We keep hearing the same complaint from university and company thin-film labs. They coat ordinary 2 inch silicon wafers, the film pulls the wafer out of shape, and their measurements are spoiled. I'd like us to sell a thick silicon wafer with one mirror face that stays put. With a film pulling at 1 N per mm of width, it should bow less than 150 nm over the middle 40 mm, and still do so after we've refinished a scratched face five times. The mirror should be 2 nm rms or better, and people must be able to tell by eye which side it is.

It has to drop into the stainless holders they already own. These have round pockets 51.1 to 52.3 mm across, with a flat floor and a corner radius of up to 0.2 mm. At room temperature I don't want more than 2 mm of play on the diameter, and the mirror may tilt no more than 10 arcmin to the floor. Some holders have a ring that presses on the outer 2 mm with up to 200 N. The rotating stages take 45 g at most. It will see 1e-9 mbar, a 250 °C bake, work from -50 to 400 °C, water, acetone, isopropanol, dilute HF dips and oxygen plasma. Nobody in this group needs to find the crystal direction by eye.

Figure on 2,000 a year, in batches, selling at about 80 dollars. We're an ordinary crystal and optics shop: polishing, coating, sawing, milling, furnaces, lapping, grinding, a wet bench. Outside we can get crystal in any usual form, glass, ceramics, metalwork, laser cutting and chemical etching.

# The design

**What bends it**

The film sets the thickness. A film pulling at N per mm of width on a plate of thickness t bows it by 3·N·r²/(M·t²) over a radius r. M is the in-plane stiffness of silicon stretched both ways, about 180,000 N/mm² for the (100) cut. For 1 N/mm and r = 20 mm, an ordinary 0.28 mm wafer gives 3 × 1 × 400 / (180,000 × 0.078) = 0.085 mm. The brief allows 0.00015 mm, so this needs a block, not a slightly stouter wafer.

**One block or a backed wafer**

The tempting cheap answer is a standard wafer glued to a thick backing. An aluminium backing grows about 20 ppm/K more than silicon. From 20 to 400 °C that is 20e-6 × 380 × 25.4 = 0.19 mm of slip at the rim, which the glue must take while it also sits in high vacuum. A glass backing is attacked by the HF dip. A silicon backing avoids both, but then I prepare and join two extra faces to arrive at what a single slice already gives me. So it is one solid piece of crystal, with no joint to outgas and no gap to trap liquid.

**Thickness**

At 6 mm the bow is 185 nm, which fails at once. At 7 mm it starts at 136 nm, but I have to count the tolerance and the refinishing. I estimate 0.05 mm lost each time a scratched front is lapped and polished again, so five rounds take 0.25 mm. A 7 mm disc made 0.1 mm thin ends at 6.65 mm and 151 nm, just over the limit.

At 8 mm the new disc bows 3 × 400 / (180,000 × 64) = 104 nm. Made thin and refinished five times, it is 7.65 mm thick and bows 114 nm. The formula is for thin plates and this is a stubby one, so I want that margin. At 10 mm the disc would weigh 47 g, over the stage limit. Nine would pass, but it buys more crystal for stiffness nobody asked for. I take 8.0 mm, ±0.1.

The mass is π/4 × 50.8² × 8 mm³ × 0.00233 g/mm³, or 37.8 g, the chamfers taking almost nothing away.

**Fitting other people's pockets**

The smallest pocket is 51.1 mm and the largest 52.3 mm. A round metric 50 mm disc would have 2.3 mm of play in the largest, which is too much. The standard 2 inch wafer diameter, 50.8 mm, has 0.3 mm in the smallest and 1.5 mm in the largest. I put the tolerance all on the minus side, +0/-0.1, so a disc at its limit never has less than 0.3 mm in the smallest pocket, and the loose fit reaches 1.6 mm.

Cold is the tight case. At -50 °C a 51.1 mm stainless pocket shrinks by about 0.06 mm and the silicon by 0.01 mm, which leaves 0.25 mm.

Ordinary wafers of this size carry an orientation flat. Here nobody needs one, and it would be one more grinding set-up, so the rim is a full circle.

**The edges**

Silicon chips at a sharp edge, so both edges get a chamfer. The pocket's corner gives the lower one a size. A sharp-edged disc pushed against the wall can ride up on the 0.2 mm radius, and 0.2 mm over 50.8 mm is 13.5 arcmin of tilt, more than the brief allows. A 0.3 mm chamfer at 45° clears that radius and also leads the disc into the pocket.

I don't want it much larger, because the clamp ring lands on the outer 2 mm of the front. With 0.3 mm gone, a flat band 1.7 mm wide is left, about 259 mm². At 200 N that is 0.8 MPa. A 1 mm chamfer would leave only 1 mm of land. The front gets the same chamfer as the back, so one formed wheel does both.

**Crystal and finish at 80 dollars**

I choose crucible-pulled silicon, boron-doped and cut on (100). Float-zone crystal is purer and dearer, and the brief has no electrical requirement that would use the purity. The (100) face is equally stiff against a film in every in-plane direction, so the bow is even.

I buy the crystal as rod, a little over diameter. Coring discs out of plate would waste at least 9% of it between the circles, even at the closest packing. Silicon is too brittle for ordinary cutting tools, so everything from the rod onwards is abrasive work. That suits 2,000 a year in batches and needs no tooling particular to this disc beyond the chamfer wheel and the lapping carriers. It asks for a plain cylinder, open flat faces and no shoulder, and the shape has exactly that.

Of the two flat faces, only the front is polished to a mirror. Polishing the back too would cost another long step and make the two sides look alike. The back is the seat, so it must be flat, but it may stay matt. The usual wafer finish there is a chemical etch, which would mean sending every batch out. I finish it instead with a fine lap at 3 µm grit. This takes off 20 µm, more than the 3 to 10 µm I expect the cracks from coarse lapping to reach. It leaves shallow damage of its own, and I accept that for the price.

The rim and chamfers are polished with diamond tape, to take out grinding cracks where chips would start.

**Order of work**

Nothing is assembled, but the order matters:

1. Round the rod and slice it.
2. Grind both faces, then the rim and both chamfers. The chamfers come before lapping so that the edges don't chip on the lap, and are cut deep enough that 0.3 mm remains at the end.
3. Lap both faces together, which makes them parallel. I call for 5 arcmin.
4. Fine-lap the back.
5. Polish the rim and chamfers while the front is still unfinished, so that no chuck touches the mirror.
6. Wax the back to a plate and polish the front last.
7. Remove the wax, clean, measure and box.

The user lowers the disc into the pocket by its rim, mirror up.

**Check against the brief**

- Bow under 150 nm over 40 mm: met by calculation, 104 nm new and 114 nm at the thinnest after five refinishes. The 0.05 mm per refinish is an estimate to be tested.
- Mirror 2 nm rms: to be tested on the first batch.
- Sides told apart by eye: met, mirror against matt.
- Pockets: met, with 0.3 mm of play in the smallest and at most 1.6 mm in the largest at room temperature.
- Corner radius 0.2 mm: met, the chamfer is 0.3 mm.
- Tilt 10 arcmin: to be tested; the drawing asks for 5.
- Ring load 200 N: met on a flat floor, 0.8 MPa under the ring. Even if only a tenth of the band touches, that is 8 MPa, against the hundreds of MPa silicon bears in compression.
- Room under the ring: not shown. The brief gives no pocket depth or ring height, and a ring made for 0.28 mm wafers may not close over 8 mm. The labs' holders have to be measured before release; where the ring doesn't reach, it needs a spacer and longer screws.
- Mass 45 g: met, 37.8 g, or 38.2 g at the thickest.
- Vacuum, bake, temperature and cleaning: met by bare silicon with no joint. Hot alkali, HF mixed with nitric acid, and fluorine plasma would etch it.
- Price of 80 dollars: not costed. The rod price, shop hours and rejects have to be added up before we offer it. Crucible-pulled rod, the plain round rim, the single mirror face and the in-house back finish serve it.

Some weak spots remain. The fine-lapped back keeps damage perhaps 1 to 2 µm deep and may shed more particles than an etched one, so a lab that counts particles should have it etched. Five refinishes take 0.25 mm off the front and would leave only 0.05 mm of its chamfer, so that chamfer has to be ground again along the way. At 8 mm the disc won't go into ordinary wafer cassettes. And it is still brittle: a chipped one is replaced, not repaired.

design.py (build123d, millimetres) builds the pieces and their assembly, and ends with product, the parts list, where each made piece names the folder of its shop programs. Its other words: bodies: what moves as one, the first standing still; order: each copy with the way it comes from, and how far; carries: the load of its use; yearly: how many are made in a year; spec: the ratings, loads, sizes and flows of such a product.

FILE: design.py
"""Thick silicon wafer, polished on one side."""
from build123d import *


# Diameter +0/-0.1, thickness +/-0.1, faces parallel within 5 minutes of arc: tolerances
DIAMETER = 50.8  # rim: 2 inch wafer diameter of SEMI M1, for a standard wafer pocket
THICKNESS = 8.0  # extra thick: the standard wafer has 0.28, so this one lies in pockets, not in cassette slots
FRONT_CHAMFER = 0.3  # at 45 degrees; keeps the edge of the mirror face from chipping
BACK_CHAMFER = FRONT_CHAMFER  # leads the wafer into its pocket


def make_wafer():
    """One crystal, with its polished front face up."""
    with BuildPart() as wafer:
        # The back is the seat: flat, finely lapped and left matt
        with BuildSketch():
            Circle(DIAMETER / 2)  # no orientation flat or notch
        extrude(amount=THICKNESS)
        chamfer(wafer.faces().sort_by(Axis.Z)[-1].edges(), FRONT_CHAMFER)
        chamfer(wafer.faces().sort_by(Axis.Z)[0].edges(), BACK_CHAMFER)
    return wafer.part


if __name__ == "__main__":
    wafer = make_wafer()
    assembly = Compound(children=[
        Location((0, 0, 0)) * wafer,  # Wafer-1
    ])

product = {
    "name": "Thick single-side polished silicon wafer",
    "yearly": 2000,
    "pieces": {
        # Crucible-pulled, boron-doped, cut on (100): grade
        # Front, rim and chamfers are polished, the back is matt: one finish
        "Wafer": {"folder": "wafer", "material": "crystal silicon", "finish": "polished silicon"},
    },
    "bodies": {"wafer": ["Wafer-1"]},
    "order": [{"put": ["Wafer-1"]}],
    "carries": [{"on": ["Wafer-1"], "newtons": 200}],
    "spec": {
        "size": [DIAMETER, DIAMETER, THICKNESS],
        "grams": 37.8,
        "wafer": DIAMETER,
        "mates": [["Wafer-1", f"wafer {DIAMETER}"]],  # the standard's diameter only, not its thickness or flat
        "vacuum": ["Wafer-1"],  # lies wholly in the vacuum and is no wall of it
        "mbar": 1e-9,
        "bake_c": 250,
        "range_c": [-50, 400],
        "wetted": ["Wafer-1"],
        "meets": ["water", "acetone", "isopropanol", "HF", "O2 plasma"],  # HF as a dilute dip, without nitric acid
    },
}
